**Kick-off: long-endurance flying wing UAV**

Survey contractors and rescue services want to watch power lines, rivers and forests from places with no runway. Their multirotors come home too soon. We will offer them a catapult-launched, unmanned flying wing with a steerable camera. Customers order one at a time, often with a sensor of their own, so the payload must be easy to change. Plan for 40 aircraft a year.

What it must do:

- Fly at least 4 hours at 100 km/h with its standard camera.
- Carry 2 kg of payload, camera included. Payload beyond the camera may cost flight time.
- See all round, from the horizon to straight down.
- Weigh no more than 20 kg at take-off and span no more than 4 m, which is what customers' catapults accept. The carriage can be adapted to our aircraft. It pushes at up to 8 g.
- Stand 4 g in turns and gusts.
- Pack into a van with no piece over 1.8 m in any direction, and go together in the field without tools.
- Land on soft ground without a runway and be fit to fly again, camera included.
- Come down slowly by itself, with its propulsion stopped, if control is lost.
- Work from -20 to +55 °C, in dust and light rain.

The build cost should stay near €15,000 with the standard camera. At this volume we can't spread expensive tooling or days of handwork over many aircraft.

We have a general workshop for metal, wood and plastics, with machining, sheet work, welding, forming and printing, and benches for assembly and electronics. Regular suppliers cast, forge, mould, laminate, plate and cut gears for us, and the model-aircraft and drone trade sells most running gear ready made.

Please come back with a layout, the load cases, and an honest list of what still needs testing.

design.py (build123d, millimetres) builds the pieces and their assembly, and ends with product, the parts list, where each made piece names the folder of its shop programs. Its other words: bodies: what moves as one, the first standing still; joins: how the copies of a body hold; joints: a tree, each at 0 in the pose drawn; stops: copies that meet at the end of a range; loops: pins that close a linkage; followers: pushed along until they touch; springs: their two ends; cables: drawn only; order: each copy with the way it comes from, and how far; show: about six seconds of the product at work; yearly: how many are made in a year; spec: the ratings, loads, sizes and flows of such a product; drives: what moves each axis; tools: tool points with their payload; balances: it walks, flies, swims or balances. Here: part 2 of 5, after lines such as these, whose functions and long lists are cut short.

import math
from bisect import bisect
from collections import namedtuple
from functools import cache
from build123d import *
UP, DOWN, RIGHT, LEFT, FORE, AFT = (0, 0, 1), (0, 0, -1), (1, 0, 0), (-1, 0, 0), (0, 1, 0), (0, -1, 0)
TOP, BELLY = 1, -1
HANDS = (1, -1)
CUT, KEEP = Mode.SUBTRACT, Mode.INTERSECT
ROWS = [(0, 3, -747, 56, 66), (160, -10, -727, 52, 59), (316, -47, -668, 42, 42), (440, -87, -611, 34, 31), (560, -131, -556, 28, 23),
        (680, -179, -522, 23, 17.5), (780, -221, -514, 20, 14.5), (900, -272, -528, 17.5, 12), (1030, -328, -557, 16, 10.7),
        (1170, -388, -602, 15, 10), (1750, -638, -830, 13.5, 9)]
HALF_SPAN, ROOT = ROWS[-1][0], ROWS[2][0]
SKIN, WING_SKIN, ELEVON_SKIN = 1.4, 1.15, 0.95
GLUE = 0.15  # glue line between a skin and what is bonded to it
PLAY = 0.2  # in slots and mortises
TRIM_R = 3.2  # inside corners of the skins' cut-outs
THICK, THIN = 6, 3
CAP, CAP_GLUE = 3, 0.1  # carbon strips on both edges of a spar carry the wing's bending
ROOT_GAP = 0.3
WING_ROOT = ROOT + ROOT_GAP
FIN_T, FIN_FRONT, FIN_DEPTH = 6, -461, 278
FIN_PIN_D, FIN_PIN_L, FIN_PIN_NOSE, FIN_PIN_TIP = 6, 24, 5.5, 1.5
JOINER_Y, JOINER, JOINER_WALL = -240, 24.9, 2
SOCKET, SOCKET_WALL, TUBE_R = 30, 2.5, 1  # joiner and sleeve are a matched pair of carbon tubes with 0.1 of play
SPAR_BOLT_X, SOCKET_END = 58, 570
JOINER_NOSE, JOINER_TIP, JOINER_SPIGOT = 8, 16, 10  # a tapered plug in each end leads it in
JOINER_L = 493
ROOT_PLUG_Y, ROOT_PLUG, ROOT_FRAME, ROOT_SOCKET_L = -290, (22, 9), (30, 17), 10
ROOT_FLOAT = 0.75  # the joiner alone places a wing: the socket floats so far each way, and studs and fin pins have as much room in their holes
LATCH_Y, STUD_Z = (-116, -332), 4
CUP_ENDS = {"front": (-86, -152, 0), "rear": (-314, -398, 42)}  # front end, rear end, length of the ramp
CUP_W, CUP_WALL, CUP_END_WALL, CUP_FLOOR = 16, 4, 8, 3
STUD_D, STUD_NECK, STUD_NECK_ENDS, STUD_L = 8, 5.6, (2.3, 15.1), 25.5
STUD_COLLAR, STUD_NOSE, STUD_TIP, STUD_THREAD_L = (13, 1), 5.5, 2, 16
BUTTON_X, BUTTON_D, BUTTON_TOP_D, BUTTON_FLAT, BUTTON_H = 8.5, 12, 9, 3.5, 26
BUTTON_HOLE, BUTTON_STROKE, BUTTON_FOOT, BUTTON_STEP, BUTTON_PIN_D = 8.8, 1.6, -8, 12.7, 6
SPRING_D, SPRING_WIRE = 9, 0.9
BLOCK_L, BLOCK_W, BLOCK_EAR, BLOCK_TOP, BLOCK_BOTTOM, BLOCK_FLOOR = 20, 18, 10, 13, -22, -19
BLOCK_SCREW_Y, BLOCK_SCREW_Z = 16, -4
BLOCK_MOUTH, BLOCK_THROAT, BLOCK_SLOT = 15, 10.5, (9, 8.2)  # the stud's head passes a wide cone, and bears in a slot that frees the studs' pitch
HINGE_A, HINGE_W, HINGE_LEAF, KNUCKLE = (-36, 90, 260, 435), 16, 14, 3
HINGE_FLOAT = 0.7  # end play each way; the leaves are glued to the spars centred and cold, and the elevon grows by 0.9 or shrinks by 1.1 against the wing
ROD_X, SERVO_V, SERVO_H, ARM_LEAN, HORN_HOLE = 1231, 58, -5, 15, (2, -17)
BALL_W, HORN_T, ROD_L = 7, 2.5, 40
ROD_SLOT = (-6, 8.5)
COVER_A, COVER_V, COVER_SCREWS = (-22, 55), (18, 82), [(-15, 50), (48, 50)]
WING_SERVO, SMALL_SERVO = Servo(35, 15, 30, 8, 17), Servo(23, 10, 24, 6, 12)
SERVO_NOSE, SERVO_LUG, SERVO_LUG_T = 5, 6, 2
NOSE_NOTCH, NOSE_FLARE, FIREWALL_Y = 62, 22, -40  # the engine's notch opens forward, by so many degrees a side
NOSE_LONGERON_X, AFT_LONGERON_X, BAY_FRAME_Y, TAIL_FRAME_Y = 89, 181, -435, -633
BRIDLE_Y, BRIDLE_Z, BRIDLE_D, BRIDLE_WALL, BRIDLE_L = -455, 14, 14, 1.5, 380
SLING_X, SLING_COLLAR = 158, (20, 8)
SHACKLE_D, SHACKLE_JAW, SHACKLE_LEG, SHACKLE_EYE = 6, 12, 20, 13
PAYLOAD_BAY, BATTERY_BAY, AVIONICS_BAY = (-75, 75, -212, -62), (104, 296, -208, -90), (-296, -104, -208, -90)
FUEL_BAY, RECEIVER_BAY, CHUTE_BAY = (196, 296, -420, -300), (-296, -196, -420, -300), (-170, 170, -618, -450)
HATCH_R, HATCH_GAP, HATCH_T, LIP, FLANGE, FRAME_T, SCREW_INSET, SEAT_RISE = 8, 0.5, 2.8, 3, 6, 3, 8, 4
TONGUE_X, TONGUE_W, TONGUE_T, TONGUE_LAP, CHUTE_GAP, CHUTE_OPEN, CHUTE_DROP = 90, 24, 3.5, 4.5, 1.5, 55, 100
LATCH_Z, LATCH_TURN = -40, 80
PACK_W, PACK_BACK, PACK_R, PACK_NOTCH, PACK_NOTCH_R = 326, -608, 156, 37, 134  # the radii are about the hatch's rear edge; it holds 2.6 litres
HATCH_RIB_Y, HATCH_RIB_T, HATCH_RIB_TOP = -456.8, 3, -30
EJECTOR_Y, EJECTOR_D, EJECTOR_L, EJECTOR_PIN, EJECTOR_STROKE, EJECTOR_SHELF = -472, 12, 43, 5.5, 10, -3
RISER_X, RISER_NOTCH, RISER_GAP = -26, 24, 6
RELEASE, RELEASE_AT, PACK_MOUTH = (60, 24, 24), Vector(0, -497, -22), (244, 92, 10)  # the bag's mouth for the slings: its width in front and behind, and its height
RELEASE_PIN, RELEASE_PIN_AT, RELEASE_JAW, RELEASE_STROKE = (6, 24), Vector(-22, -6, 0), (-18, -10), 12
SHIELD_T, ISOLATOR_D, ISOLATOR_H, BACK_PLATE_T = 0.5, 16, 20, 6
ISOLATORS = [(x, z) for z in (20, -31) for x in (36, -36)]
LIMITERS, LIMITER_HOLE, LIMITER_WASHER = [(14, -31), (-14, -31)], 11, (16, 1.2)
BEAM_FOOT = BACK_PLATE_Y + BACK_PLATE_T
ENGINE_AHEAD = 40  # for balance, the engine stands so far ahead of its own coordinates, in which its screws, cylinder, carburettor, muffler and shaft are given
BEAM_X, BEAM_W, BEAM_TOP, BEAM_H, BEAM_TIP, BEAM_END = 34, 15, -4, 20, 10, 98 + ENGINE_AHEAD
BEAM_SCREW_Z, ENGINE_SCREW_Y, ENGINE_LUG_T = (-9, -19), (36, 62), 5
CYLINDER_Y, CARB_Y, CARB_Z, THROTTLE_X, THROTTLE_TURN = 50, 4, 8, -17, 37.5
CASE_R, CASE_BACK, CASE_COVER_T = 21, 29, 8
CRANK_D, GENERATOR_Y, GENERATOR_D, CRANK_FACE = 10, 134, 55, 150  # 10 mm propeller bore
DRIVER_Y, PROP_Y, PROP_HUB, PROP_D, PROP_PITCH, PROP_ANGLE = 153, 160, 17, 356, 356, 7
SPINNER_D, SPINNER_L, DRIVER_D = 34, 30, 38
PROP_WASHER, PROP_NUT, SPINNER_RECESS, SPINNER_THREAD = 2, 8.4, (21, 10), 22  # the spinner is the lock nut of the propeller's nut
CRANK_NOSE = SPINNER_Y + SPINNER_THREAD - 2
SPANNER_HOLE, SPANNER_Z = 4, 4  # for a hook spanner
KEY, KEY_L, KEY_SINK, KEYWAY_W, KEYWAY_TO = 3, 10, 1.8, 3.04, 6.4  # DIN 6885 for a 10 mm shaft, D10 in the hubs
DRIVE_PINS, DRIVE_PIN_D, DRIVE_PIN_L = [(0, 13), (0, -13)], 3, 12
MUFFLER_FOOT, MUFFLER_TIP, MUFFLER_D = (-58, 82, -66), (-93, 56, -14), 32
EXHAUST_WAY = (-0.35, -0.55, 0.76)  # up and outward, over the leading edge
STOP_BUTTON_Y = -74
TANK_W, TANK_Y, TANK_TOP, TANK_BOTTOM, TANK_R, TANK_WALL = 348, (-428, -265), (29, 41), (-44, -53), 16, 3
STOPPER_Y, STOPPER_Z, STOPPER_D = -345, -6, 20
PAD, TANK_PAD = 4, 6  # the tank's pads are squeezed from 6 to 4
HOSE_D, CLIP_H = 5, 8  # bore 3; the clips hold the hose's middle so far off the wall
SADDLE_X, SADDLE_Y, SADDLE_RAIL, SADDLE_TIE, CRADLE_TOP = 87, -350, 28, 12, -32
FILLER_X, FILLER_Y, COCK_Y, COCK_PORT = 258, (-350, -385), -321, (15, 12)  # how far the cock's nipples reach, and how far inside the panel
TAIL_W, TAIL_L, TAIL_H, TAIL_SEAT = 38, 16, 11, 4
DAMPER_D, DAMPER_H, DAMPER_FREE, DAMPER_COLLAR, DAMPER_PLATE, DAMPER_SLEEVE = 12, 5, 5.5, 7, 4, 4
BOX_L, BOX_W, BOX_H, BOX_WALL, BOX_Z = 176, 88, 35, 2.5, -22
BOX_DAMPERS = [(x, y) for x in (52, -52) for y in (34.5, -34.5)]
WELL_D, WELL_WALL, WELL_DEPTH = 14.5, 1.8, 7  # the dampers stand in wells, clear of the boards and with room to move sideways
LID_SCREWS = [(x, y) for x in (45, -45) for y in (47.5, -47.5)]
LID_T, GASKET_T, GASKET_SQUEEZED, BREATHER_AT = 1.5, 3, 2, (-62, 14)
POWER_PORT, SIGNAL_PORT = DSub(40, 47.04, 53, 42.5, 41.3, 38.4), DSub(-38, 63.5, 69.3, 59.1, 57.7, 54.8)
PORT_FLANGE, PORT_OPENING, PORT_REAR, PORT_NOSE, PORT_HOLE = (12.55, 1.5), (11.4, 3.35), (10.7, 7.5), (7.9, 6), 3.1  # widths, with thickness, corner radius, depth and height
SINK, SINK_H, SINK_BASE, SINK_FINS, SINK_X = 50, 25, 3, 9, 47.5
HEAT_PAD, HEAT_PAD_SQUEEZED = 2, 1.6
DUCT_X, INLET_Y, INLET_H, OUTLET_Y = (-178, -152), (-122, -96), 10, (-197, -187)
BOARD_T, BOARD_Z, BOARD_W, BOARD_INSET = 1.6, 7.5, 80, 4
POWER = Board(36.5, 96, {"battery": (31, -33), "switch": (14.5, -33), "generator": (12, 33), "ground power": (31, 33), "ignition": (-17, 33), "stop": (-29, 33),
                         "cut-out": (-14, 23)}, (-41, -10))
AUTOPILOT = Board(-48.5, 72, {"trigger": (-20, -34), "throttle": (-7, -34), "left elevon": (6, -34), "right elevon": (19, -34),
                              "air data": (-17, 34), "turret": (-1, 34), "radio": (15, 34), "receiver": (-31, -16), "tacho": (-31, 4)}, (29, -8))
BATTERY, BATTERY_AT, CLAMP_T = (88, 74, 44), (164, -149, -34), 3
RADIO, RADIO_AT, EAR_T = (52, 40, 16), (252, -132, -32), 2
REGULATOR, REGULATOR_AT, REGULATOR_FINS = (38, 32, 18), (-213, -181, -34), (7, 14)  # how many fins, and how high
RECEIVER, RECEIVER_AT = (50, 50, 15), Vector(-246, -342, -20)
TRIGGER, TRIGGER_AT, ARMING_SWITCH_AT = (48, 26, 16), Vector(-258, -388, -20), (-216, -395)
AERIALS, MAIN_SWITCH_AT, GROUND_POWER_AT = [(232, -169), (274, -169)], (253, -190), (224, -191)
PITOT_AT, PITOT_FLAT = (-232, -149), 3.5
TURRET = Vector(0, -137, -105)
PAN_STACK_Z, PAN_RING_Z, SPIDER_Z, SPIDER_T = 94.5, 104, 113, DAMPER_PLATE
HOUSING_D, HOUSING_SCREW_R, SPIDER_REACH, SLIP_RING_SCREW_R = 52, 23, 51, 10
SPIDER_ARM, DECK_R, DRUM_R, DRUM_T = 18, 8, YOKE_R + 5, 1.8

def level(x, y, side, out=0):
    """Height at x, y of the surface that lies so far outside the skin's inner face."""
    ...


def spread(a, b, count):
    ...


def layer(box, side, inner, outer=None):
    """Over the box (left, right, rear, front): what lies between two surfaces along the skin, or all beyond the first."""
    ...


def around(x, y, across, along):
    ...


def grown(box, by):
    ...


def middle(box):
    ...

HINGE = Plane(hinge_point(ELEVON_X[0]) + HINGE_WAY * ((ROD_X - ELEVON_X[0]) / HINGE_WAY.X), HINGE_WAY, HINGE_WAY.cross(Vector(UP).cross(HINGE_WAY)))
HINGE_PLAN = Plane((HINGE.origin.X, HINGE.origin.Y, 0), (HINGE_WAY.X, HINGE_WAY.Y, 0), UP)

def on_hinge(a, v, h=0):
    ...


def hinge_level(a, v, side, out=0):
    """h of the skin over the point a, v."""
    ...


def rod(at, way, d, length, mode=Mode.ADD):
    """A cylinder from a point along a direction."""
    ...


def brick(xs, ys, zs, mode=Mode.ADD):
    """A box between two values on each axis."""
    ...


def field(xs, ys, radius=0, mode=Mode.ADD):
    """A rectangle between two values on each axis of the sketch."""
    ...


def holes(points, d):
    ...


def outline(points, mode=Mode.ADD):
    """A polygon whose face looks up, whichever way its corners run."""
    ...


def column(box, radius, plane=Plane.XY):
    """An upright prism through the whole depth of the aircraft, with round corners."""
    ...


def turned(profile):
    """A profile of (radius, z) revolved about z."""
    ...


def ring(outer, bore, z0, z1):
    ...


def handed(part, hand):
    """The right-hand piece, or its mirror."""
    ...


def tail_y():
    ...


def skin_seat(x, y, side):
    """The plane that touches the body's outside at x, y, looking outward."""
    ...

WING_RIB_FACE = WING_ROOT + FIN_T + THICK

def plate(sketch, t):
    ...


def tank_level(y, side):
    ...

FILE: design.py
def make_shackle_bow():
    """About its pin, which lies along x; the bow points aft."""
    x, half = (SHACKLE_JAW + SHACKLE_D) / 2, SHACKLE_JAW / 2
    with BuildPart() as bow:
        with BuildLine() as way:
            Line((x, 0), (x, -SHACKLE_LEG))
            ThreePointArc((x, -SHACKLE_LEG), (0, -SHACKLE_LEG - x), (-x, -SHACKLE_LEG))
            Line((-x, -SHACKLE_LEG), (-x, 0))
        with BuildSketch(Plane((x, 0, 0), z_dir=AFT)):
            Circle(SHACKLE_D / 2 - 0.1)
        sweep(path=way.line)
        for hand, bore in zip(HANDS, (SHACKLE_D + PLAY, SHACKLE_D)):  # M6 on the left
            rod((hand * half, 0, 0), (hand, 0, 0), SHACKLE_EYE, SHACKLE_D)
            rod((hand * half, 0, 0), (hand, 0, 0), bore, SHACKLE_D, CUT)
    return bow.part


def make_shackle_pin():
    """Its head has a hole for the locking wire."""
    with BuildPart() as pin:
        rod((0, 0, 0), DOWN, SHACKLE_D, SHACKLE_JAW + 2 * SHACKLE_D)
        rod((0, 0, 0), UP, 9, 2)
        brick((-4, 4), (-1.5, 1.5), (2, 9))
        rod((0, -2, 5.5), FORE, 2, 4, CUT)
    return pin.part


def make_bridle_tube():
    return ring(BRIDLE_D, BRIDLE_D - 2 * BRIDLE_WALL, -BRIDLE_L / 2, BRIDLE_L / 2)


def make_sling_collar():
    """Keeps a sling's loop next to the longeron."""
    return ring(SLING_COLLAR[0], BRIDLE_D + PLAY, 0, SLING_COLLAR[1])


# ---------------------------------------------------------------- wing joint

def square_tube(size, wall, length, holes_at=()):
    with BuildPart() as tube:
        with BuildSketch(Plane.YZ):
            RectangleRounded(size, size, TUBE_R)
            Rectangle(size - 2 * wall, size - 2 * wall, mode=CUT)
        extrude(amount=length)
        for x in holes_at:
            rod((x, -size, 0), FORE, 4.2, 2 * size, CUT)
    return tube.part


def make_spar_tube():
    return square_tube(SOCKET, SOCKET_WALL, 2 * ROOT, (ROOT - SPAR_BOLT_X, ROOT + SPAR_BOLT_X))


def make_wing_socket():
    return square_tube(SOCKET, SOCKET_WALL, SOCKET_END - WING_ROOT)


def make_joiner():
    return square_tube(JOINER, JOINER_WALL, JOINER_L)


def make_joiner_nose():
    spigot = JOINER - 2 * JOINER_WALL - PLAY
    with BuildPart() as nose:
        for z, size in ((0, JOINER - 2 * PLAY), (JOINER_NOSE, JOINER_TIP)):
            with BuildSketch(Plane.XY.offset(z)):
                RectangleRounded(size, size, 1.5)
        loft()
        with BuildSketch():
            RectangleRounded(spigot, spigot, 1.5)
        extrude(amount=-JOINER_SPIGOT)
        rod((0, 0, 2), DOWN, spigot - 4, JOINER_SPIGOT + 2, CUT)
    return nose.part


def make_fin_pin():
    r = FIN_PIN_D / 2
    return turned([(0, 0), (r, 0), (r, FIN_PIN_L - FIN_PIN_NOSE), (FIN_PIN_TIP / 2, FIN_PIN_L), (0, FIN_PIN_L)])


def make_wing_stud():
    r, neck, (a, b), (collar, t) = STUD_D / 2 - 0.04, STUD_NECK / 2, STUD_NECK_ENDS, STUD_COLLAR
    return turned([(0, -STUD_THREAD_L), (2.4, -STUD_THREAD_L), (3, 0.6 - STUD_THREAD_L), (3, 0),  # M6
                   (collar / 2, 0), (collar / 2, t), (r, t), (r, a), (neck, a), (neck, b), (r, b), (r, STUD_L - STUD_NOSE), (STUD_TIP / 2, STUD_L), (0, STUD_L)])


def make_latch_block():
    """About the stud's axis, with x = 0 on the body's root face."""
    with BuildPart() as block:
        with BuildSketch(Plane.YZ.offset(WING_RIB_FACE - ROOT)) as ears:
            field((-BLOCK_W / 2, BLOCK_W / 2), (BLOCK_BOTTOM, BLOCK_TOP), 1)
            with Locations((0, BLOCK_SCREW_Z)):
                SlotOverall(2 * BLOCK_SCREW_Y + BLOCK_EAR, BLOCK_EAR)
            fillet([v for v in ears.vertices() if abs(abs(v.X) - BLOCK_W / 2) < 0.01 and abs(v.Y - BLOCK_SCREW_Z) < BLOCK_EAR], 4.2)
        extrude(amount=BLOCK_L - FIN_T - THICK)
        with BuildSketch(Plane.YZ.offset(ROOT_GAP)):
            field((-BLOCK_W / 2, BLOCK_W / 2), (BLOCK_BOTTOM, BLOCK_TOP), 1)
        extrude(amount=BLOCK_L)
        rod((BUTTON_X, 0, BLOCK_FLOOR), UP, BUTTON_D, 40, CUT)
        with BuildSketch(Plane.YZ):
            SlotOverall(*BLOCK_SLOT)
        extrude(amount=30, mode=CUT)
        with Locations(Plane((ROOT_GAP, 0, 0), z_dir=LEFT)):
            CounterSinkHole(BLOCK_THROAT / 2, BLOCK_MOUTH / 2, BUTTON_X - 2.5, 90)
        for k in (1, -1):
            rod((0, k * BLOCK_SCREW_Y, BLOCK_SCREW_Z), RIGHT, 3, 30, CUT)  # M3
    return block.part


def make_latch_button():
    r, top, pin, bottom = BUTTON_D / 2 - 0.04, BUTTON_TOP_D / 2, BUTTON_PIN_D / 2, BLOCK_FLOOR + BUTTON_STROKE
    with BuildPart() as button:
        add(turned([(0, bottom), (pin - 0.5, bottom), (pin, bottom + 0.5), (pin, BUTTON_FOOT), (r - 0.4, BUTTON_FOOT), (r, BUTTON_FOOT + 0.4),
                    (r, BUTTON_STEP), (top, BUTTON_STEP), (top, BUTTON_H - 1), (top - 1, BUTTON_H), (0, BUTTON_H)]))
        rod((-r - 1, 0, (BUTTON_HOLE - STUD_NECK) / 2), RIGHT, BUTTON_HOLE, 2 * r + 2, CUT)
        brick((BUTTON_FLAT, r), (-r, r), (BUTTON_STEP, BUTTON_H), CUT)  # keeps the hole in line with the stud
    return button.part


def make_latch_spring():
    return ring(SPRING_D, SPRING_D - 2 * SPRING_WIRE, 0, BUTTON_FOOT - BLOCK_FLOOR)


@cache
def make_latch_cup(hand, which):
    front, back, ramp = CUP_ENDS[which]
    x, y, base = ROOT + BUTTON_X, LATCH_Y[which == "rear"], STUD_Z + BLOCK_TOP
    floor = base + CUP_FLOOR
    box = (WING_ROOT, WING_ROOT + CUP_W + CUP_WALL, back - CUP_END_WALL, front + CUP_END_WALL)
    with BuildPart() as cup:
        brick(box[:2], box[2:], (base, 50))
        with BuildSketch(Plane.YZ.offset(ROOT)):
            outline([(front, floor), (back + ramp, floor), (back, level(x, back, TOP, -1) if ramp else floor + 1), (back, 60), (front, 60)])
        extrude(amount=ROOT_GAP + CUP_W, mode=CUT)
        with BuildSketch(Plane((x, y, base))):
            Circle(BUTTON_TOP_D / 2 + 0.25)
            field((BUTTON_FLAT + 0.25, 10), (-10, 10), mode=CUT)
        extrude(amount=CUP_FLOOR, mode=CUT)
        add(layer(grown(box, 2), TOP, -GLUE), mode=CUT)
    return handed(cup.part, hand)


def make_root_plug():
    """The wing's half of the blind-mating servo connector, with its face at z = 0. Its pointed pins find the socket from 0.9 off."""
    with BuildPart() as plug:
        brick(*[(-size / 2, size / 2) for size in ROOT_PLUG], (-14, 0))
        with GridLocations(5, 0, 3, 1):
            add(turned([(0, 0), (1, 0), (1, 4), (0.2, 6), (0, 6)]))
    return plug.part


def socket_insert(room, mode):
    """The floating part of the root socket with its collar, and so much room round them."""
    for rim, zs in ((room, (-ROOT_SOCKET_L, 0)), (room + 2, (-6 - room / 10, -4))):
        brick(*[(-size / 2 - rim, size / 2 + rim) for size in ROOT_PLUG], zs, mode)


def make_root_socket():
    with BuildPart() as socket:
        socket_insert(0, Mode.ADD)
        with GridLocations(5, 0, 3, 1):
            Cylinder(1.1, 13, mode=CUT)
    return socket.part


def make_root_socket_frame():
    with BuildPart() as frame_:
        brick(*[(-size / 2, size / 2) for size in ROOT_FRAME], (-ROOT_SOCKET_L, 0))
        socket_insert(ROOT_FLOAT, CUT)
    return frame_.part


def make_tail_fitting():
    """z runs aft from its face on the tail block."""
    with BuildPart() as fitting:
        with BuildSketch() as section:
            outline([(-TAIL_W / 2, -TAIL_H / 2), (TAIL_W / 2, -TAIL_H / 2), (TAIL_W / 2, 1.5), (TAIL_W / 2 - 6, TAIL_H / 2), (6 - TAIL_W / 2, TAIL_H / 2), (-TAIL_W / 2, 1.5)])
            fillet(section.vertices(), 2)
        extrude(amount=TAIL_L - TRIM_R + 1)
        rod((0, 0, 0), UP, 3.4, 20, CUT)
        rod((0, 0, TAIL_SEAT), UP, 7, 20, CUT)
    return fitting.part


def tail_z():
    return (level(0, tail_y(), TOP) + level(0, tail_y(), BELLY)) / 2


def make_tail_block():
    box = (-25, 25, tail_y() + GLUE, tail_y() + 24)
    with BuildPart() as block:
        brick(box[:2], box[2:], (-20, 20))
        brick((TRIM_R - TAIL_W / 2, TAIL_W / 2 - TRIM_R), (tail_y() - TRIM_R + 1, box[2]), (-20, 20))
        for side in (TOP, BELLY):
            add(layer(grown(box, 5), side, -GLUE), mode=CUT)
        rod((0, tail_y() - TRIM_R + 1, tail_z()), FORE, 4, 8, CUT)
    return block.part



def hatch_screws(bay):
    inner = grown(bay, -SCREW_INSET)
    return [Vector(x, y, round(level(x, y, BELLY) + SEAT_RISE, 1)) for x in inner[:2] for y in inner[2:]]


def cover_screws():
    points = [HINGE_PLAN.from_local_coords(p) for p in COVER_SCREWS]
    return [Vector(p.X, p.Y, round(level(p.X, p.Y, BELLY) + SEAT_RISE, 1)) for p in points]


COVER = (*COVER_A, *COVER_V)
COVER_FIELD = around(on_hinge(17, 50).X, on_hinge(17, 50).Y, 60, 56)


def hatch_frame(bay, screws, box, plane=Plane.XY):
    """A flange bonded inside the skin, with a lip for the hatch and a boss for each insert."""
    add(column(grown(bay, FLANGE), HATCH_R + FLANGE, plane))
    add(column(grown(bay, -LIP), HATCH_R - LIP, plane), mode=CUT)
    add(layer(box, BELLY, -GLUE - FRAME_T), mode=KEEP)
    for p in screws:
        rod(p + Vector(0, 0, 7), DOWN, 15, 20)
    add(layer(box, BELLY, -GLUE), mode=CUT)
    for p in screws:
        rod(p, DOWN, 10.8, 20, CUT)
        rod(p, UP, 4, 7, CUT)


def hatch_blank(bay, screws, box, plane=Plane.XY):
    """The hatch's inner side; it still runs on downward."""
    add(column(grown(bay, -HATCH_GAP), HATCH_R - HATCH_GAP, plane))
    add(layer(box, BELLY, 0), mode=KEEP)
    with BuildPart(mode=Mode.PRIVATE) as pad:
        add(column(grown(bay, -LIP - 2.5), HATCH_R - LIP, plane))
        for p in screws:
            rod(p - Vector(0, 0, 90), UP, 16.5, 200, CUT)
        add(layer(box, BELLY, SKIN - HATCH_T), mode=KEEP)
    add(pad.part)
    for p in screws:
        rod(p, DOWN, 10, 20)


def hatch_face(screws, box):
    """Its outer face, flush with the body's skin, and the screws' seats."""
    add(layer(box, BELLY, SKIN), mode=CUT)
    for p in screws:
        rod(p, DOWN, 3.8, 20, CUT)
        rod(p - Vector(0, 0, 2), DOWN, 6.6, 20, CUT)


def post(x, y, top, d=11):
    """A post on a hatch, for an insert."""
    rod((x, y, top), DOWN, d, top - level(x, y, BELLY) + 6)
    rod((x, y, top), DOWN, 4, 7, CUT)


def panel_seat(at):
    """The outer face of a level pad, 3 thick, for a part with a panel nut."""
    return Vector(*at, round(level(*at, BELLY, SKIN) - 2.5, 1))


def panel_pad(at, d):
    p = panel_seat(at)
    rod(p, UP, d + 17, 7)
    rod(p + Vector(0, 0, 3), UP, d + 13, 20, CUT)  # room for a socket spanner
    rod(p, UP, d + 0.3, 3, CUT)


def sink_collar(top, depth, size=SINK):
    """The heat sink's base is glued into it, and its rim keeps the thermal pad in place."""
    for half, mode in ((size / 2 + 2.2, Mode.ADD), (size / 2 + 0.2, CUT)):
        box = around(top.X, top.Y, half, half)
        brick(box[:2], box[2:], (top.Z - depth, top.Z + HEAT_PAD_SQUEEZED / 2), mode)


@cache
def make_bay_hatch_frame(bay):
    with BuildPart() as part:
        hatch_frame(bay, hatch_screws(bay), grown(bay, FLANGE + 2))
    return part.part


def turret_dampers():
    return [TURRET + Vector(x, y, SPIDER_Z - DAMPER_H) for x in (SPIDER_REACH, -SPIDER_REACH) for y in (SPIDER_REACH, -SPIDER_REACH)]


def make_payload_hatch():
    """A drum and a deck brace the dampers' four posts."""
    screws, box = hatch_screws(PAYLOAD_BAY), grown(PAYLOAD_BAY, 2)
    deck = Plane((TURRET.X, TURRET.Y, turret_dampers()[0].Z))
    with BuildPart() as hatch:
        hatch_blank(PAYLOAD_BAY, screws, box)
        with BuildSketch(deck):
            Circle(DRUM_R + DRUM_T)
            for angle in (45, -45):
                Rectangle(2 * math.sqrt(2) * SPIDER_REACH, 6, rotation=angle)
            with GridLocations(2 * SPIDER_REACH, 2 * SPIDER_REACH, 2, 2):
                Circle(DAMPER_D / 2)
        extrude(amount=-80)
        with BuildSketch(deck):
            RectangleRounded(*[2 * (SPIDER_REACH + DECK_R)] * 2, DECK_R)
        extrude(amount=-3)
        for p in turret_dampers():
            rod(p, DOWN, 4, 7, CUT)
        hatch_face(screws, box)
        rod(TURRET, UP, 2 * DRUM_R, SPIDER_Z, CUT)
    return hatch.part


BOX = Pos(middle(AVIONICS_BAY) + Vector(0, 0, BOX_Z))


def in_box(x, y, z):
    return BOX.position + Vector(x, y, z)


def box_dampers():
    return [in_box(x, y, -WELL_DEPTH - DAMPER_H) for x, y in BOX_DAMPERS]


def ear_screws(size, at=(0, 0, 0)):
    """Of a unit that has an ear at each end."""
    return [Vector(at) + Vector(k * (size[0] / 2 + 5), 0, 0) for k in (1, -1)]


def make_avionics_hatch():
    """A sunk inlet leads air through the fins of the power board's heat sink, and a slot lets it out. The regulator's fins stand through it in the airstream."""
    screws, box = hatch_screws(AVIONICS_BAY), grown(AVIONICS_BAY, 2)
    back, front = INLET_Y
    low, high = level(DUCT_X[1], front, BELLY, SKIN), level(DUCT_X[0], back, BELLY) + INLET_H
    with BuildPart() as hatch:
        hatch_blank(AVIONICS_BAY, screws, box)
        for p in box_dampers():
            post(*p, DAMPER_D)
        for p in ear_screws(REGULATOR, REGULATOR_AT):
            post(*p, 9)
        add(column(around(*REGULATOR_AT[:2], REGULATOR[0] / 2 + 0.3, REGULATOR[1] / 2 + 0.3), 3), mode=CUT)
        for wall, mode in ((2, Mode.ADD), (0, CUT)):
            with BuildSketch(Plane.YZ.offset(DUCT_X[0] - wall)):
                outline([(back, -70), (front, -70), (front, low + 3 * wall), (back, high + wall)])
            extrude(amount=DUCT_X[1] - DUCT_X[0] + 2 * wall, mode=mode)
        add(column((*DUCT_X, *OUTLET_Y), 4), mode=CUT)
        hatch_face(screws, box)
        panel_pad(PITOT_AT, 8)
        x, y, z = panel_seat(PITOT_AT)
        brick((x - 3, x + 3), (y + PITOT_FLAT + 0.15, y + 5), (z, z + 3))  # the probe's flat keeps it pointing ahead
    return hatch.part


def make_fuel_hatch():
    """Carries shut-off cock, filler and vent, and opens the way to the tank's stopper and filter."""
    screws, box = hatch_screws(FUEL_BAY), grown(FUEL_BAY, 2)
    with BuildPart() as hatch:
        hatch_blank(FUEL_BAY, screws, box)
        hatch_face(screws, box)
        for y in (COCK_Y, *FILLER_Y):
            panel_pad((FILLER_X, y), 8)
    return hatch.part


def make_receiver_hatch():
    """Carries the satellite receiver, far from the power leads, and the parachute's trigger, each on a level ring, and the trigger's arming switch."""
    screws, box = hatch_screws(RECEIVER_BAY), grown(RECEIVER_BAY, 2)
    with BuildPart() as hatch:
        hatch_blank(RECEIVER_BAY, screws, box)
        for size, seat in ((RECEIVER, RECEIVER_AT), (TRIGGER, TRIGGER_AT)):
            with BuildSketch(Plane(seat)):
                RectangleRounded(size[0] - 4, size[1] - 4, 10)
                RectangleRounded(size[0] - 9, size[1] - 9, 7.5, mode=CUT)
            extrude(amount=-45)
        hatch_face(screws, box)
        panel_pad(ARMING_SWITCH_AT, 6)
    return hatch.part


def clamp_screws():
    x, y, z = BATTERY_AT
    return [Vector(x, y + k * (BATTERY[1] / 2 + 6), z + BATTERY[2] + PAD - 1) for k in (1, -1)]


RADIO_SINK, BOX_SINK = Vector(RADIO_AT) - Vector(0, 0, HEAT_PAD_SQUEEZED), Vector(SINK_X, 0, BOARD_Z - HEAT_PAD_SQUEEZED)


def make_battery_hatch():
    """The fins of the radio's heat sink stand through it in the airstream."""
    screws, box = hatch_screws(BATTERY_BAY), grown(BATTERY_BAY, 2)
    x, y, z = BATTERY_AT
    pocket = around(x, y, BATTERY[0] / 2 + 0.3, BATTERY[1] / 2 + 0.3)
    with BuildPart() as hatch:
        hatch_blank(BATTERY_BAY, screws, box)
        for k in (-22, 22):
            brick((pocket[0] - 3, pocket[1] + 3), (y + k - 2, y + k + 2), (-75, z + 12))
            brick((x + k - 2, x + k + 2), (pocket[2] - 3, pocket[3] + 3), (-75, z + 12))
        brick(pocket[:2], pocket[2:], (z, z + 20), CUT)
        for p in clamp_screws() + ear_screws(RADIO, RADIO_AT):
            post(*p, 9)
        sink_collar(RADIO_SINK, SINK_H)
        hatch_face(screws, box)
        for at in (*AERIALS, MAIN_SWITCH_AT):
            panel_pad(at, 6)
        panel_pad(GROUND_POWER_AT, 8)
    return hatch.part


# The parachute's hatch is thrown off. It swings about its rear edge until its two tongues slip off the frame, and the airstream carries it aft with the bag.
# There it serves as the drogue and strips the bag from the canopy, to whose crown it stays tied. Nothing is left on the aircraft in the slings' way
CHUTE_PIVOT = Vector(0, CHUTE_BAY[2] + CHUTE_GAP, round(level(TONGUE_X, CHUTE_BAY[2] + CHUTE_GAP, BELLY, SKIN), 1))
LATCH_SERVO = Plane((0, BAY_FRAME_Y - THICK / 2 - 3.3 - WING_SERVO.width / 2, LATCH_Z), RIGHT, DOWN)
KEEPER_Y, KEEPER_Z = LATCH_SERVO.origin.Y - WING_SERVO.arm - 6, LATCH_Z + 2.52
EJECTOR_FOOT = Vector(0, EJECTOR_Y, KEEPER_Z + 10)


def make_chute_frame():
    with BuildPart() as part:
        hatch_frame(CHUTE_BAY, [], grown(CHUTE_BAY, FLANGE + 2))
    return part.part

def make_chute_hatch():
    box, bay = grown(CHUTE_BAY, 2), (*CHUTE_BAY[:2], CHUTE_PIVOT.Y - HATCH_GAP, CHUTE_BAY[3])
    lip, turn, t = CHUTE_BAY[2] + LIP, PACK_NOTCH - 1, HATCH_RIB_T
    with BuildPart() as hatch:
        hatch_blank(bay, [], box)
        for hand in HANDS:
            sides = (hand * TONGUE_X - TONGUE_W / 2, hand * TONGUE_X + TONGUE_W / 2)
            under = lambda y: level(TONGUE_X + TONGUE_W / 2, y, BELLY, -GLUE - FRAME_T) + 0.1
            with BuildSketch(Plane.YZ.offset(sides[0])):
                outline([(lip + 0.25, -70), (lip + 6, -70), (lip + 6, under(lip)), (lip + 3, under(lip) + TONGUE_T), (lip - TONGUE_LAP, under(lip - TONGUE_LAP) + TONGUE_T - 1),
                         (lip - TONGUE_LAP, under(lip - TONGUE_LAP)), (lip + 0.25, under(lip + 0.25))])
            extrude(amount=TONGUE_W)
        with BuildSketch(Plane.XY.offset(HATCH_RIB_TOP)):  # a rib along the front edge, cranked round the latch
            field((-PACK_W / 2, PACK_W / 2), (HATCH_RIB_Y, HATCH_RIB_Y - t))
            field((-turn, turn), (HATCH_RIB_Y, KEEPER_Y - 6))
            field((t - turn, turn - t), (HATCH_RIB_Y + 1, KEEPER_Y - 6 + t), mode=CUT)
        extrude(amount=-40)
        brick((-10, 10), (KEEPER_Y - 6, KEEPER_Y), (-70, EJECTOR_FOOT.Z))  # the keeper, which the servo's arm holds up
        with BuildSketch(Plane.XZ.offset(6 - KEEPER_Y)):  # its ramps lead the arm in
            outline([(-10, KEEPER_Z + 1.5), (-5, KEEPER_Z), (5, KEEPER_Z), (10, KEEPER_Z + 1.5), (10, EJECTOR_FOOT.Z), (-10, EJECTOR_FOOT.Z)])
        extrude(amount=-18)
        add(column(around(RISER_X, CHUTE_BAY[3], RISER_NOTCH / 2, RISER_GAP), 3), mode=CUT)
        hatch_face([], box)
    return hatch.part


def make_parachute():
    """Its front is an arc about the hatch's pivot, so that it swings clear of the frame. The canopy's release lies in a pocket behind its mouth."""
    box = grown(CHUTE_BAY, 2)
    with BuildPart() as pack:
        rod(CHUTE_PIVOT + Vector(-PACK_W / 2, 0, 0), RIGHT, 2 * PACK_R, PACK_W)
        with BuildSketch(Plane.YZ.offset(-PACK_NOTCH)):
            with Locations((CHUTE_PIVOT.Y, CHUTE_PIVOT.Z)):
                Circle(PACK_R + 1)
                Circle(PACK_NOTCH_R, mode=CUT)
        extrude(amount=2 * PACK_NOTCH, mode=CUT)
        with BuildSketch():
            field((0.5 - PACK_W / 2, PACK_W / 2 - 0.5), (PACK_BACK, CHUTE_BAY[3] + 10), 12)
        extrude(amount=ROWS[0][4], both=True, mode=KEEP)
        add(layer(box, BELLY, SKIN - HATCH_T - 0.1), mode=CUT)
        add(layer(box, TOP, -4), mode=CUT)
        with Locations(RELEASE_AT + Vector(0, RELEASE[1] / 2, 0)):
            Box(RELEASE[0], 2 * RELEASE[1], RELEASE[2], mode=CUT)
        with BuildSketch(Plane(RELEASE_AT)):
            outline([(hand * half, y) for hand in HANDS for half, y in [(PACK_MOUTH[0] / 2, CHUTE_BAY[3] - RELEASE_AT.Y), (PACK_MOUTH[1] / 2, -8)][::hand]])
        extrude(amount=PACK_MOUTH[2] / 2, both=True, mode=CUT)
    return pack.part


def make_release_body():
    """Riser and slings end on it, and the ring of the canopy's strop lies in its jaw."""
    with BuildPart() as body:
        Box(*RELEASE)
        fillet(body.edges().filter_by(Axis.X), 3)
        brick(RELEASE_JAW, (-RELEASE[1], 0), (-RELEASE[2], RELEASE[2]), CUT)
        rod(RELEASE_PIN_AT, RIGHT, RELEASE_PIN[0] + 0.1, RELEASE_PIN[1] + RELEASE_STROKE, CUT)
    return body.part


def make_ejector_body():
    """About the pin's tip, with the pin pushed in."""
    with BuildPart() as body:
        rod((0, 0, 1), UP, EJECTOR_D, EJECTOR_L)
        rod((0, 0, 1), UP, EJECTOR_PIN + 0.1, 2 * EJECTOR_STROKE, CUT)
    return body.part


def make_ejector_pin():
    return make_pin(EJECTOR_PIN, 2 * EJECTOR_STROKE)


def stop_button_panel():
    return Vector(0, STOP_BUTTON_Y, round(level(0, STOP_BUTTON_Y, TOP) - 4, 1))


def make_stop_button_seat():
    """A block bonded inside the skin, with a level panel 3 thick."""
    box, p = around(0, STOP_BUTTON_Y, 12, 12), stop_button_panel()
    with BuildPart() as seat:
        add(column(box, 6))
        brick(box[:2], box[2:], (p.Z - 3, -100), CUT)
        add(layer(grown(box, 2), TOP, -GLUE), mode=CUT)
        rod(p, UP, 15, 20, CUT)
        rod(p, DOWN, 8.3, 3, CUT)
    return seat.part


# ---------------------------------------------------------------- servos and linkages
# A servo's z is its output's axis, with the arm's outer face at z = 0, and its case runs along x

ELEVON_SERVO = Plane(on_hinge(BALL_W / 2, SERVO_V, SERVO_H), -HINGE.y_dir, -HINGE.x_dir)
ELEVON_ARM = Plane(ELEVON_SERVO.origin, HINGE.z_dir * math.cos(math.radians(ARM_LEAN)) - HINGE.y_dir * math.sin(math.radians(ARM_LEAN)), -HINGE.x_dir)
ELEVON_BALLS = [ELEVON_ARM.from_local_coords((WING_SERVO.arm, 0, BALL_W / 2)), on_hinge(0, *HORN_HOLE)]
THROTTLE_SERVO = Plane((THROTTLE_X + BALL_W / 2, FIREWALL_Y - THICK - 3.3 - SMALL_SERVO.width / 2, CARB_Z), DOWN, LEFT)
THROTTLE_BALLS = [Vector(THROTTLE_X, y, CARB_Z + SMALL_SERVO.arm) for y in (THROTTLE_SERVO.origin.Y, CARB_Y + ENGINE_AHEAD)]


def servo_holes(size):
    return [Vector(x, SERVO_LUG_T / 2, -SERVO_NOSE - size.height / 2) for x in (-size.axis - 3.2, size.length - size.axis + 3.2)]


def make_servo_case(size):
    x0, x1, low = -size.axis, size.length - size.axis, -SERVO_NOSE - size.height
    with BuildPart() as case:
        brick((x0, x1), (-size.width / 2, size.width / 2), (low, -SERVO_NOSE))
        fillet(case.edges().filter_by(Axis.Z), 1.5)
        brick((x0 - SERVO_LUG, x1 + SERVO_LUG), (-SERVO_LUG_T / 2, SERVO_LUG_T / 2), (low + 7, -SERVO_NOSE - 7))
        rod((0, 0, -SERVO_NOSE), UP, size.width - 2, 1)
        rod((0, 0, -SERVO_NOSE - 5), UP, 6.05, 6, CUT)
        for p in servo_holes(size):
            rod(p, AFT, 2.4, SERVO_LUG_T, CUT)
    return case.part


def lever(length, hub):
    with BuildSketch(Plane.XY.offset(-2.5)) as arm:
        Circle(hub / 2)
        with Locations((length, 0)):
            Circle(3)
        outline([(0, hub / 2), (0, -hub / 2), (length, -3), (length, 3)])
        holes([(length, 0)], 2)  # M2
    return arm.sketch


def make_servo_output(size):
    """The 25-tooth spline with its arm screwed on."""
    with BuildPart() as output:
        extrude(lever(size.arm, 9), 2.5, UP)
        rod((0, 0, 0), DOWN, 9, 3.8)
        rod((0, 0, 0), DOWN, 6, SERVO_NOSE + 5)
        rod((0, 0, 0), UP, 5, 1.2)
    return output.part


def servo_ledges(size, depth):
    with BuildPart(mode=Mode.PRIVATE) as ledges:
        for p, way in zip(servo_holes(size), (-1, 1)):
            brick((p.X - 2.9 * way, p.X + 3.3 * way), (-depth, -SERVO_LUG_T / 2), (p.Z - 8, p.Z + 8))
            rod(p, AFT, 1.7, 7.5, CUT)
    return ledges.part


def make_servo_mount(size):
    base = size.width / 2 + 0.3
    with BuildPart() as mount:
        brick((-size.axis - 6.5, size.length - size.axis + 6.5), (-base - 3, -base), (-SERVO_NOSE - size.height, -SERVO_NOSE))
        add(servo_ledges(size, base))
        for p in servo_holes(size):
            rod(p, AFT, 1.7, 7.5, CUT)
    return mount.part


def make_latch_servo_mount():
    """With a shelf and a socket for the plunger that throws the hatch's edge out into the airstream."""
    seat, back = LATCH_SERVO.to_local_coords(Vector(0, EJECTOR_Y, EJECTOR_SHELF)), -WING_SERVO.width / 2 - 3.3
    depth = EJECTOR_FOOT.Z + 1 + EJECTOR_L - EJECTOR_SHELF
    with BuildPart() as mount:
        add(make_servo_mount(WING_SERVO))
        brick((-12, 12), (back, back + 3), (seat.Z - 20, seat.Z + 5))
        brick((-12, 12), (back, seat.Y), (seat.Z - 6, seat.Z))
        rod(seat, DOWN, EJECTOR_D + 5, depth + 2.5)
        rod(seat, DOWN, EJECTOR_D + PLAY, depth, CUT)
    return mount.part


@cache
def make_servo_frame(hand):
    if hand < 0:
        return handed(make_servo_frame(1), hand)
    with BuildPart() as part:
        hatch_frame(COVER, cover_screws(), COVER_FIELD, HINGE_PLAN)
        add(column((*ROD_SLOT, 0, 30), 0, HINGE_PLAN), mode=CUT)
    return part.part


@cache
def make_servo_cover(hand):
    if hand < 0:
        return handed(make_servo_cover(1), hand)
    with BuildPart() as cover:
        hatch_blank(COVER, cover_screws(), COVER_FIELD, HINGE_PLAN)
        add(servo_ledges(WING_SERVO, 14).moved(ELEVON_SERVO.location))
        hatch_face(cover_screws(), COVER_FIELD)
        add(column((*ROD_SLOT, 0, 27), 2, HINGE_PLAN), mode=CUT)
    return cover.part


def make_link_ball():
    with BuildPart() as ball:
        Sphere(2.75)
        Cylinder(1.9, BALL_W)
        Cylinder(1.05, BALL_W, mode=CUT)
    return ball.part


def make_link_body():
    with BuildPart() as link:
        Cylinder(4, 3)
        brick((2, 8), (-2.2, 2.2), (-1.5, 1.5))
        rod((7, 0, 0), RIGHT, 5, 11)
        Sphere(2.78, mode=CUT)
        rod((8, 0, 0), RIGHT, 3, 10, CUT)  # M3
    return link.part


def make_hinge_leaf(moving):
    """The pin lies along x; the fixed leaf runs toward +y and carries it."""
    r, way, half = KNUCKLE / 2, -1 if moving else 1, 2.9
    gap = half + HINGE_FLOAT
    with BuildPart() as leaf:
        brick((-HINGE_W / 2, HINGE_W / 2), (way * (r + 0.4), way * HINGE_LEAF), (r - 0.8, r))
        for a, b in [(-half, half)] if moving else [(-HINGE_W / 2, -gap), (gap, HINGE_W / 2)]:
            rod((a, 0, 0), RIGHT, KNUCKLE, b - a)
            brick((a, b), (0, way * 3), (r - 0.8, r))
        for x in (-5, 0, 5):  # the glue rivets the leaf through these, between skin and spar
            rod((x, way * 9, r), DOWN, 2.5, 1, CUT)
        rod((-4, 0, 0), RIGHT, 1.05 if moving else 1, 8, CUT if moving else Mode.ADD)
    return leaf.part


def hinge_plane(a):
    rise = (hinge_level(a, HINGE_LEAF, TOP) - hinge_level(a, -HINGE_LEAF, TOP)) / (2 * HINGE_LEAF)
    return Plane(on_hinge(a, 0), HINGE.x_dir, HINGE.z_dir - HINGE.y_dir * rise)


# ---------------------------------------------------------------- engine, mount and propeller

def about_y(profile):
    """A profile of (radius, y) revolved about the crankshaft."""
    with BuildPart() as part:
        with BuildSketch():
            outline(profile)
        revolve(axis=Axis.Y)
    return part.part


def engine_screws():
    return [Vector(hand * BEAM_X, y, BEAM_TOP + ENGINE_LUG_T) for hand in HANDS for y in ENGINE_SCREW_Y]


def make_crankcase():
    with BuildPart() as case:
        add(about_y([(0, CASE_BACK), (CASE_R - 2, CASE_BACK), (CASE_R, CASE_BACK + 2), (CASE_R, 71), (16, 84), (15, 92), (15, GENERATOR_Y + 12), (7.55, GENERATOR_Y + 12), (7.55, 90), (0, 90)]))
        with BuildSketch(Plane.XY.offset(BEAM_TOP)):
            field((-BEAM_X - 7, BEAM_X + 7), (CASE_BACK, ENGINE_SCREW_Y[1] + 7), 5)
            holes([(p.X, p.Y) for p in engine_screws()], 4.3)
        extrude(amount=ENGINE_LUG_T)
        rod((0, CYLINDER_Y, 0), DOWN, 40, 26)
        brick((-13, 13), (72, 94), (-30, -8))  # cam housing
        with BuildSketch(Plane.XY.offset(-1.5)):
            outline([(1 - CASE_R, 70), (CASE_R - 1, 70), (14, 128), (-14, 128)])
            field((-8, 8), (60, 130), mode=CUT)
        extrude(amount=3)
        brick((-14, -5), (116, 130), (10, 17))  # Hall sensor
    return case.part


def make_crankcase_cover():
    """With the heads of its four screws."""
    r, back = CASE_R - 2, CASE_BACK - CASE_COVER_T
    with BuildPart() as cover:
        add(about_y([(0, back), (r - 2, back), (r, back + 2), (r, CASE_BACK), (0, CASE_BACK)]))
        with BuildSketch(Plane.XZ.offset(-back)):
            with PolarLocations(r - 5, 4, 45):
                Circle(2.25)
        extrude(amount=2)
    return cover.part


def make_cylinder():
    """Hangs under the crankcase."""
    with BuildPart() as cylinder:
        rod((0, CYLINDER_Y, -26), DOWN, 34, 50)
        for z in range(30, 76, 5):
            rod((0, CYLINDER_Y, -z), DOWN, 50, 1.5)
        with BuildSketch(*[Plane.XY.offset(-z) for z in range(78, 97, 4)]):
            field((-24, 24), (CYLINDER_Y - 24, CYLINDER_Y + 24), 8)
        extrude(amount=1.5)
        rod((0, CYLINDER_Y, -70), DOWN, 38, 24)
        for x in (-11, 11):
            with BuildSketch(Plane.XY.offset(-106)):
                field((x - 7, x + 7), (CYLINDER_Y - 4, 92), 6)
            extrude(amount=13)  # rocker cover
            rod((x * 0.7, 86, -30), DOWN, 6, 64)  # pushrod tube
        rod((0, CYLINDER_Y - 15, -94), DOWN, 13, 26)  # spark plug with its screened cap
        rod((0, CYLINDER_Y, -86), AFT, 12, 45)
        rod((0, 9, -92), UP, 12, 90)  # inlet pipe
    return cylinder.part


def make_carburettor():
    with BuildPart() as carb:
        brick((-10, 10), (-6, 16), (-2, CARB_Z + 10))
        fillet(carb.edges().filter_by(Axis.Y), 2)
        rod((0, CASE_BACK - CASE_COVER_T, CARB_Z), AFT, 10, 6)
        rod((-7, 10, 22), (0.84, -0.54, -0.08), 11, 31)  # air intake
        rod((-7, 10, 22) + Vector(0.84, -0.54, -0.08) * 12, (0.84, -0.54, -0.08), 8, 21, CUT)
        rod((0, CARB_Y + 8, 4), RIGHT, 3, 19)  # fuel nipple
        rod((-11, CARB_Y, CARB_Z), RIGHT, 6.05, 17, CUT)
    return carb.part


def make_throttle_barrel():
    with BuildPart() as barrel:
        extrude(lever(SMALL_SERVO.arm, 9), 2.5, UP)
        rod((0, 0, 0), DOWN, 6, 19)
    return barrel.part


def make_muffler():
    foot, tip, r = Vector(MUFFLER_FOOT), Vector(MUFFLER_TIP), MUFFLER_D / 2
    length, port = (tip - foot).length, Vector(-24, CYLINDER_Y + 8, -85)
    with BuildPart() as muffler:
        with BuildSketch(Plane.XZ) as half:
            field((0, r), (0, length))
            fillet(half.vertices().group_by(Axis.X)[-1], 11)
        can = revolve(half.sketch, Axis.Z, mode=Mode.PRIVATE)
        add(can.moved(Plane(foot, z_dir=tip - foot).location))
        outlet = Vector(EXHAUST_WAY)
        rod(tip - (tip - foot).normalized() * 9, outlet, 12, 20)
        rod(tip - (tip - foot).normalized() * 9 + outlet * 4, outlet, 9.5, 20, CUT)
        bend, end = port + Vector(-18, 0, 0), foot + (tip - foot).normalized() * 10
        rod(port, LEFT, 14, 5)
        rod(port, LEFT, 11, 18)
        rod(bend, end - bend, 11, (end - bend).length)
        with Locations(bend):
            Sphere(6)
    return muffler.part


def make_crankshaft():
    """About z, like all that turns with it."""
    r = CRANK_D / 2
    with BuildPart() as crank:
        add(turned([(0, 90.2), (7.5, 90.2), (7.5, CRANK_FACE - 3.5), (12, CRANK_FACE - 3.5), (12, CRANK_FACE), (r, CRANK_FACE), (r, CRANK_NOSE - 1), (r - 1, CRANK_NOSE), (0, CRANK_NOSE)]))
        add(make_key(), mode=CUT)
    return crank.part


def make_key():
    with BuildPart() as key:
        with BuildSketch(Plane.YZ.offset(CRANK_D / 2 - KEY_SINK)):
            with Locations((0, CRANK_FACE + KEY_L / 2)):
                SlotOverall(KEY_L - 0.2, KEY, rotation=90)
        extrude(amount=KEY)
    return key.part


def keyway():
    brick((0, KEYWAY_TO), (-KEYWAY_W / 2, KEYWAY_W / 2), (-1, 30), CUT)


def make_generator_stator():
    with BuildPart() as stator:
        add(ring(36, 30.04, 2, 12))
        with PolarLocations(20, 12):
            with Locations((0, 0, 7)):
                Box(6.4, 6.5, 11)
    return stator.part


def make_generator_rotor():
    r, web, top = GENERATOR_D / 2, CRANK_FACE - GENERATOR_Y, DRIVER_Y - GENERATOR_Y
    with BuildPart() as rotor:
        add(turned([(24, 0), (r, 0), (r, top - 3), (r - 3, top), (CRANK_D / 2 + 0.05, top), (CRANK_D / 2 + 0.05, web), (24, web)]))
        keyway()
    return rotor.part


def make_prop_driver():
    r, bore, h = DRIVER_D / 2, CRANK_D / 2 + 0.05, PROP_Y - DRIVER_Y
    with BuildPart() as washer:
        add(turned([(bore, 0), (r - 0.5, 0), (r, 0.5), (r, h - 0.5), (r - 0.5, h), (bore, h)]))
        keyway()
        for x, y in DRIVE_PINS:
            rod((x, y, 0), UP, DRIVE_PIN_D + 0.05, h, CUT)
    return washer.part


def make_propeller():
    """Right-handed, about z: it turns clockwise as seen from behind. At full throttle it holds the engine at 8500 rpm in flight, and pulls 43 N at rest."""
    sections = []
    for r, chord, thick, rake in [(12, 17, 12, 0), (35, 22, 8, 0), (60, 25, 6, 0), (90, 25, 4.5, 0), (120, 23, 3.2, 0), (145, 18, 2.4, -1), (165, 11, 1.6, -3), (PROP_D / 2, 3, 0.8, -6)]:
        pitch = math.degrees(math.atan(PROP_PITCH / (2 * math.pi * max(r, 50))))
        plane = Plane((r, rake, PROP_HUB / 2), FORE, RIGHT).location * Rot(0, 0, pitch)
        sections.append(Wire([Edge.make_ellipse(chord / 2, thick / 2)]).moved(plane))
    with BuildPart() as propeller:
        rod((0, 0, 0), UP, SPINNER_D, PROP_HUB)
        with PolarLocations(0, 2):
            add(Solid.make_loft(sections))
        rod((0, 0, 0), UP, CRANK_D + 0.1, PROP_HUB, CUT)
        for x, y in DRIVE_PINS:
            rod((x, y, 0), UP, DRIVE_PIN_D + 0.1, 6, CUT)
    return propeller.part


def spinner_flank():
    """Two arcs from the tip to the rim."""
    tip, knee, rim = (0, SPINNER_L), (6, SPINNER_L - 2.6), (SPINNER_D / 2, 5)
    return [Edge.make_tangent_arc(tip, (1, 0), knee), Edge.make_tangent_arc(rim, (0, 1), knee).reversed()]


def make_spinner():
    r = SPINNER_D / 2
    with BuildPart() as spinner:
        with BuildSketch(Plane.XZ):
            with BuildLine():
                Polyline((0, SPINNER_L), (0, 0), (r, 0), spinner_flank()[1] @ 1)
                add(spinner_flank())
            make_face()
        revolve(axis=Axis.Z)
        rod((0, 0, 0), UP, CRANK_D, SPINNER_THREAD, CUT)  # M10 x 1
        rod((0, 0, 0), UP, CRANK_D - 1, SPINNER_THREAD + 2, CUT)
        rod((0, 0, 0), UP, *SPINNER_RECESS, CUT)
        rod((-r, 0, SPANNER_Z), RIGHT, SPANNER_HOLE, 2 * r, CUT)
    return spinner.part


def beam_screws():
    return [(hand * BEAM_X, z) for hand in HANDS for z in BEAM_SCREW_Z]


def make_back_plate():
    with BuildSketch() as sketch:
        field((-46, 46), (-40, 31), 9)
        field((-25, 25), (-18, 26), 4, CUT)
        holes(ISOLATORS, 5.5)
        holes(beam_screws(), 4.5)
        holes(LIMITERS, 4)  # M4
    with BuildPart() as part:
        extrude(sketch.sketch, BACK_PLATE_T, UP)
    return part.part


def make_engine_beam():
    """Along +y from its foot, with its top at z = 0."""
    length = BEAM_END - BEAM_FOOT
    with BuildPart() as beam:
        with BuildSketch(Plane.YZ) as side:
            outline([(0, 0), (0, -BEAM_H), (24, -BEAM_H), (length, -BEAM_TIP), (length, 0)])
            fillet(side.vertices().group_by(Axis.X)[-1], 4)
        extrude(amount=BEAM_W / 2, both=True)
        for y in ENGINE_SCREW_Y:
            rod((0, ENGINE_AHEAD + y - BEAM_FOOT, 0), DOWN, 4, BEAM_H, CUT)  # M4
        for z in BEAM_SCREW_Z:
            rod((0, 0, z - BEAM_TOP), FORE, 4, 13, CUT)  # M4
            rod((0, 0, z - BEAM_TOP), FORE, 3.3, 16, CUT)
    return beam.part


def make_isolator_stud():
    """The steel end of an engine isolator, bonded at z = 1.5."""
    with BuildPart() as end:
        rod((0, 0, 0), UP, ISOLATOR_D - 0.6, 1.5)
        rod((0, 0, 0), DOWN, 5, 15)  # M5
    return end.part


def make_isolator_rubber():
    with BuildPart() as rubber:
        rod((0, 0, 1.5), UP, ISOLATOR_D, ISOLATOR_H - 3)
    return rubber.part


def make_block(size, radius):
    """A bought unit in a plain case, standing on z = 0."""
    with BuildPart() as unit:
        Box(*size, align=(Align.CENTER, Align.CENTER, Align.MIN))
        fillet(unit.edges().filter_by(Axis.Z), radius)
    return unit.part


# ---------------------------------------------------------------- fuel

def tank_body(inset=0):
    """The tank's outside, or so far inside it."""
    back, front = TANK_Y[0] + inset, TANK_Y[1] - inset
    with BuildPart(mode=Mode.PRIVATE) as body:
        with BuildSketch(Plane.YZ):
            outline([(y, tank_level(y, side) - side * inset) for y, side in ((back, BELLY), (front, BELLY), (front, TOP), (back, TOP))])
        extrude(amount=TANK_W / 2 - inset, both=True)
        fillet(body.edges(), TANK_R - inset)
    return body.part


def make_tank():
    with BuildPart() as tank:
        add(tank_body())
        add(tank_body(TANK_WALL), mode=CUT)
        rod((TANK_W / 2, STOPPER_Y, STOPPER_Z), LEFT, STOPPER_D, 10, CUT)
    return tank.part


STOPPER_TUBES = [(0, 5.5), (-4.8, -2.8), (4.8, -2.8)]  # vent, filler, feed


def make_stopper():
    """Drawn as its own screw swells it, 2 larger than the tank's hole."""
    with BuildPart() as stopper:
        add(turned([(0, -10), (STOPPER_D / 2 - 0.5, -10), (STOPPER_D / 2 + 1, -8), (STOPPER_D / 2 + 1, 0), (13, 0), (13, 3), (0, 3)]))
        for x, y in STOPPER_TUBES:
            rod((x, y, -18), UP, 3.5, 33)
            rod((x, y, -18), UP, 2.5, 33, CUT)
    return stopper.part


def make_pickup():
    return turned([(0, 0), (5, 0), (7, 2), (7, 18), (5, 20), (1.75, 20), (1.75, 27), (0, 27)])


def make_pad(t=PAD):
    return make_block((56, 24, t), 3)


def make_battery_pad():
    return make_block((16, 56, PAD), 3)


def tank_face(x, y, side):
    rise = (tank_level(1, side) - tank_level(0, side))
    return Plane((x, y, tank_level(y, side)), (0, 1, rise), Vector(0, -rise, 1) * side)


def saddle_screws():
    return [skin_seat(hand * SADDLE_X, SADDLE_Y, TOP) for hand in HANDS]


def make_tank_saddle():
    """Two rails over the tank, whose ends are glued to the frames, and a tie between them."""
    ends = (TANK_Y[0] - PAD + CAP_GLUE, TANK_Y[1] + PAD - CAP_GLUE)
    with BuildPart() as saddle:
        with BuildSketch():
            for hand in HANDS:
                field((hand * SADDLE_X - SADDLE_RAIL / 2, hand * SADDLE_X + SADDLE_RAIL / 2), ends)
            field((-SADDLE_X, SADDLE_X), (SADDLE_Y - SADDLE_TIE / 2, SADDLE_Y + SADDLE_TIE / 2))
        extrude(amount=90)
        split(bisect_by=tank_face(0, SADDLE_Y, TOP).offset(-8))
        add(tank_body(-PAD), mode=CUT)
        add(layer(grown((-SADDLE_X, SADDLE_X, *ends), SADDLE_RAIL), TOP, -GLUE), mode=CUT)
        for seat in saddle_screws():
            rod(seat.origin, -seat.z_dir, 4, 12, CUT)
    return saddle.part


def make_panel_part(thread, head, inside):
    """A bought part that a nut holds in a panel at z = 0: its head's profile outside, and (diameter, length) behind the thread."""
    r = thread / 2
    return turned([(0, -9 - inside[1]), (inside[0] / 2, -9 - inside[1]), (inside[0] / 2, -9), (r, -9), (r, 0), *head, (0, head[-1][1])])


def make_fuel_cock():
    """Its slotted stem carries the lever outside; the nipples point inboard and forward."""
    reach, inside = COCK_PORT
    with BuildPart() as cock:
        brick((-7, 7), (-7, 7), (-inside - 4, -3))
        rod((0, 0, -3), UP, 8, 9)
        rod((0, 0, 6), UP, 6, 4)
        brick((-0.8, 0.8), (-4, 4), (8, 10), CUT)
        for way in (LEFT, AFT):
            rod((0, 0, -inside), way, 3.5, reach)
    return cock.part


def make_cock_lever():
    """Pressed over the cock's stem after the nut, with a tongue in the slot. It trails aft while the cock is open."""
    with BuildPart() as thumb:
        with BuildSketch(Plane.XY.offset(6.2)):
            Circle(5.5)
            field((-4, 4), (0, 16), 3)
        extrude(amount=6)
        add(make_fuel_cock(), mode=CUT)
    return thumb.part


def make_hose_clip():
    """Stands on z = 0, and the hose runs along x."""
    with BuildPart() as clip:
        with BuildSketch(Plane.YZ):
            field((-6, 6), (0, 2))
            field((-4, 4), (0, CLIP_H + HOSE_D / 2), 1)
            holes([(0, CLIP_H)], HOSE_D)
            field((-1.8, 1.8), (CLIP_H, CLIP_H + HOSE_D), mode=CUT)
        extrude(amount=4, both=True)
    return clip.part


def make_pitot():
    with BuildPart() as pitot:
        add(make_panel_part(8, [(8, 0), (8, 3), (5, 5), (4, 56)], (6, 3)))
        brick((-5, 5), (PITOT_FLAT, 5), (-9, 0), CUT)
        rod((0, -6, 52), FORE, 7, 100)
        rod((0, 94, 52), AFT, 2, 20, CUT)
    return pitot.part


def make_toggle_switch():
    with BuildPart() as switch:
        brick((-6.5, 6.5), (-4, 4), (-14, -3))
        rod((0, 0, -3), UP, 6, 9)
        rod((0, 0, 5), (0, 0.12, 1), 3, 11)
    return switch.part


# ---------------------------------------------------------------- avionics

def board_holes(board):
    return [(j * (board.length / 2 - BOARD_INSET), k * (BOARD_W / 2 - BOARD_INSET)) for j in (1, -1) for k in (1, -1)]


def board_screws():
    return [(board.x + x, y) for board in (POWER, AUTOPILOT) for x, y in board_holes(board)]


def make_board(board):
    with BuildPart() as pcb:
        with BuildSketch():
            RectangleRounded(board.length, BOARD_W, 3)
            holes(board_holes(board), 3.2)
        extrude(amount=BOARD_T)
    return pcb.part


def make_avionics_box():
    with BuildPart() as box:
        with BuildSketch():
            RectangleRounded(BOX_L, BOX_W, 5)
        extrude(amount=BOX_H)
        for x, y in LID_SCREWS:
            rod((x, y, BOX_H + GASKET_SQUEEZED), DOWN, 8, 10)
            brick((x - 4, x + 4), (y, math.copysign(BOX_W / 2 - 1, y)), (BOX_H + GASKET_SQUEEZED - 10, BOX_H - 0.2))
            rod((x, y, BOX_H + GASKET_SQUEEZED), DOWN, 4, 7, CUT)
        with BuildSketch(Plane.XY.offset(BOX_WALL)):
            RectangleRounded(BOX_L - 2 * BOX_WALL, BOX_W - 2 * BOX_WALL, 5 - BOX_WALL)
        extrude(amount=BOX_H, mode=CUT)
        for x, y in board_screws():
            rod((x, y, 0), UP, 8, BOARD_Z)
            rod((x, y, BOARD_Z), DOWN, 4, 6, CUT)
        for x, y in BOX_DAMPERS:
            rod((x, y, 0), DOWN, WELL_D + 2 * WELL_WALL, WELL_DEPTH)
            rod((x, y, DAMPER_PLATE - WELL_DEPTH), UP, WELL_D, WELL_DEPTH, CUT)
            rod((x, y, 0), DOWN, DAMPER_COLLAR, WELL_DEPTH, CUT)
        sink_collar(BOX_SINK, BOX_SINK.Z)
    return box.part


def make_damper_rubber():
    """Half a damper as it is moulded, with the plate's face at z = 0; the screw squeezes it to the sleeve's length."""
    bore, collar, r = DAMPER_SLEEVE / 2, DAMPER_COLLAR / 2, DAMPER_D / 2
    return turned([(bore, -DAMPER_PLATE / 2), (collar, -DAMPER_PLATE / 2), (collar, 0), (r, 0), (r, DAMPER_FREE), (bore, DAMPER_FREE)])


def make_heat_sink(size=SINK, fins=SINK_FINS):
    """Hangs from its base at z = 0, with its fins along y."""
    with BuildPart() as sink:
        brick((-size / 2, size / 2), (-size / 2, size / 2), (-SINK_BASE, 0))
        for x in spread(0.6 - size / 2, size / 2 - 0.6, fins - 1):
            brick((x - 0.6, x + 0.6), (-size / 2, size / 2), (-SINK_H, 0))
    return sink.part


def make_lid_gasket():
    with BuildPart() as gasket:
        with BuildSketch():
            RectangleRounded(BOX_L, BOX_W - 0.4, 5)
            RectangleRounded(BOX_L - 6, BOX_W - 6.4, 2, mode=CUT)
        extrude(amount=GASKET_T)
    return gasket.part


def dee(length, width, radius):
    """The outline of a D-sub's shell, with its flanks at 10 degrees; it lies along y."""
    with BuildSketch() as shape:
        Trapezoid(length + 2 * radius * (1 / math.tan(math.radians(40)) - 1), width, 80, rotation=90)
        fillet(shape.vertices(), radius)
    return shape.sketch


def port_screws(port):
    return [(0, k * port.pitch / 2) for k in (1, -1)]


def make_avionics_lid():
    with BuildSketch() as sketch:
        RectangleRounded(BOX_L, BOX_W, 5)
        for x, y in LID_SCREWS:
            with Locations((x, y - math.copysign(4, y))):
                SlotOverall(20, 12, rotation=90)
        holes(LID_SCREWS, 3.4)
        for port in (POWER_PORT, SIGNAL_PORT):
            add(dee(port.opening, *PORT_OPENING).moved(Pos(port.x, 0)), mode=CUT)
            holes([(port.x + x, y) for x, y in port_screws(port)], PORT_HOLE)
        holes([BREATHER_AT], 6.3)
    return plate(sketch, LID_T)
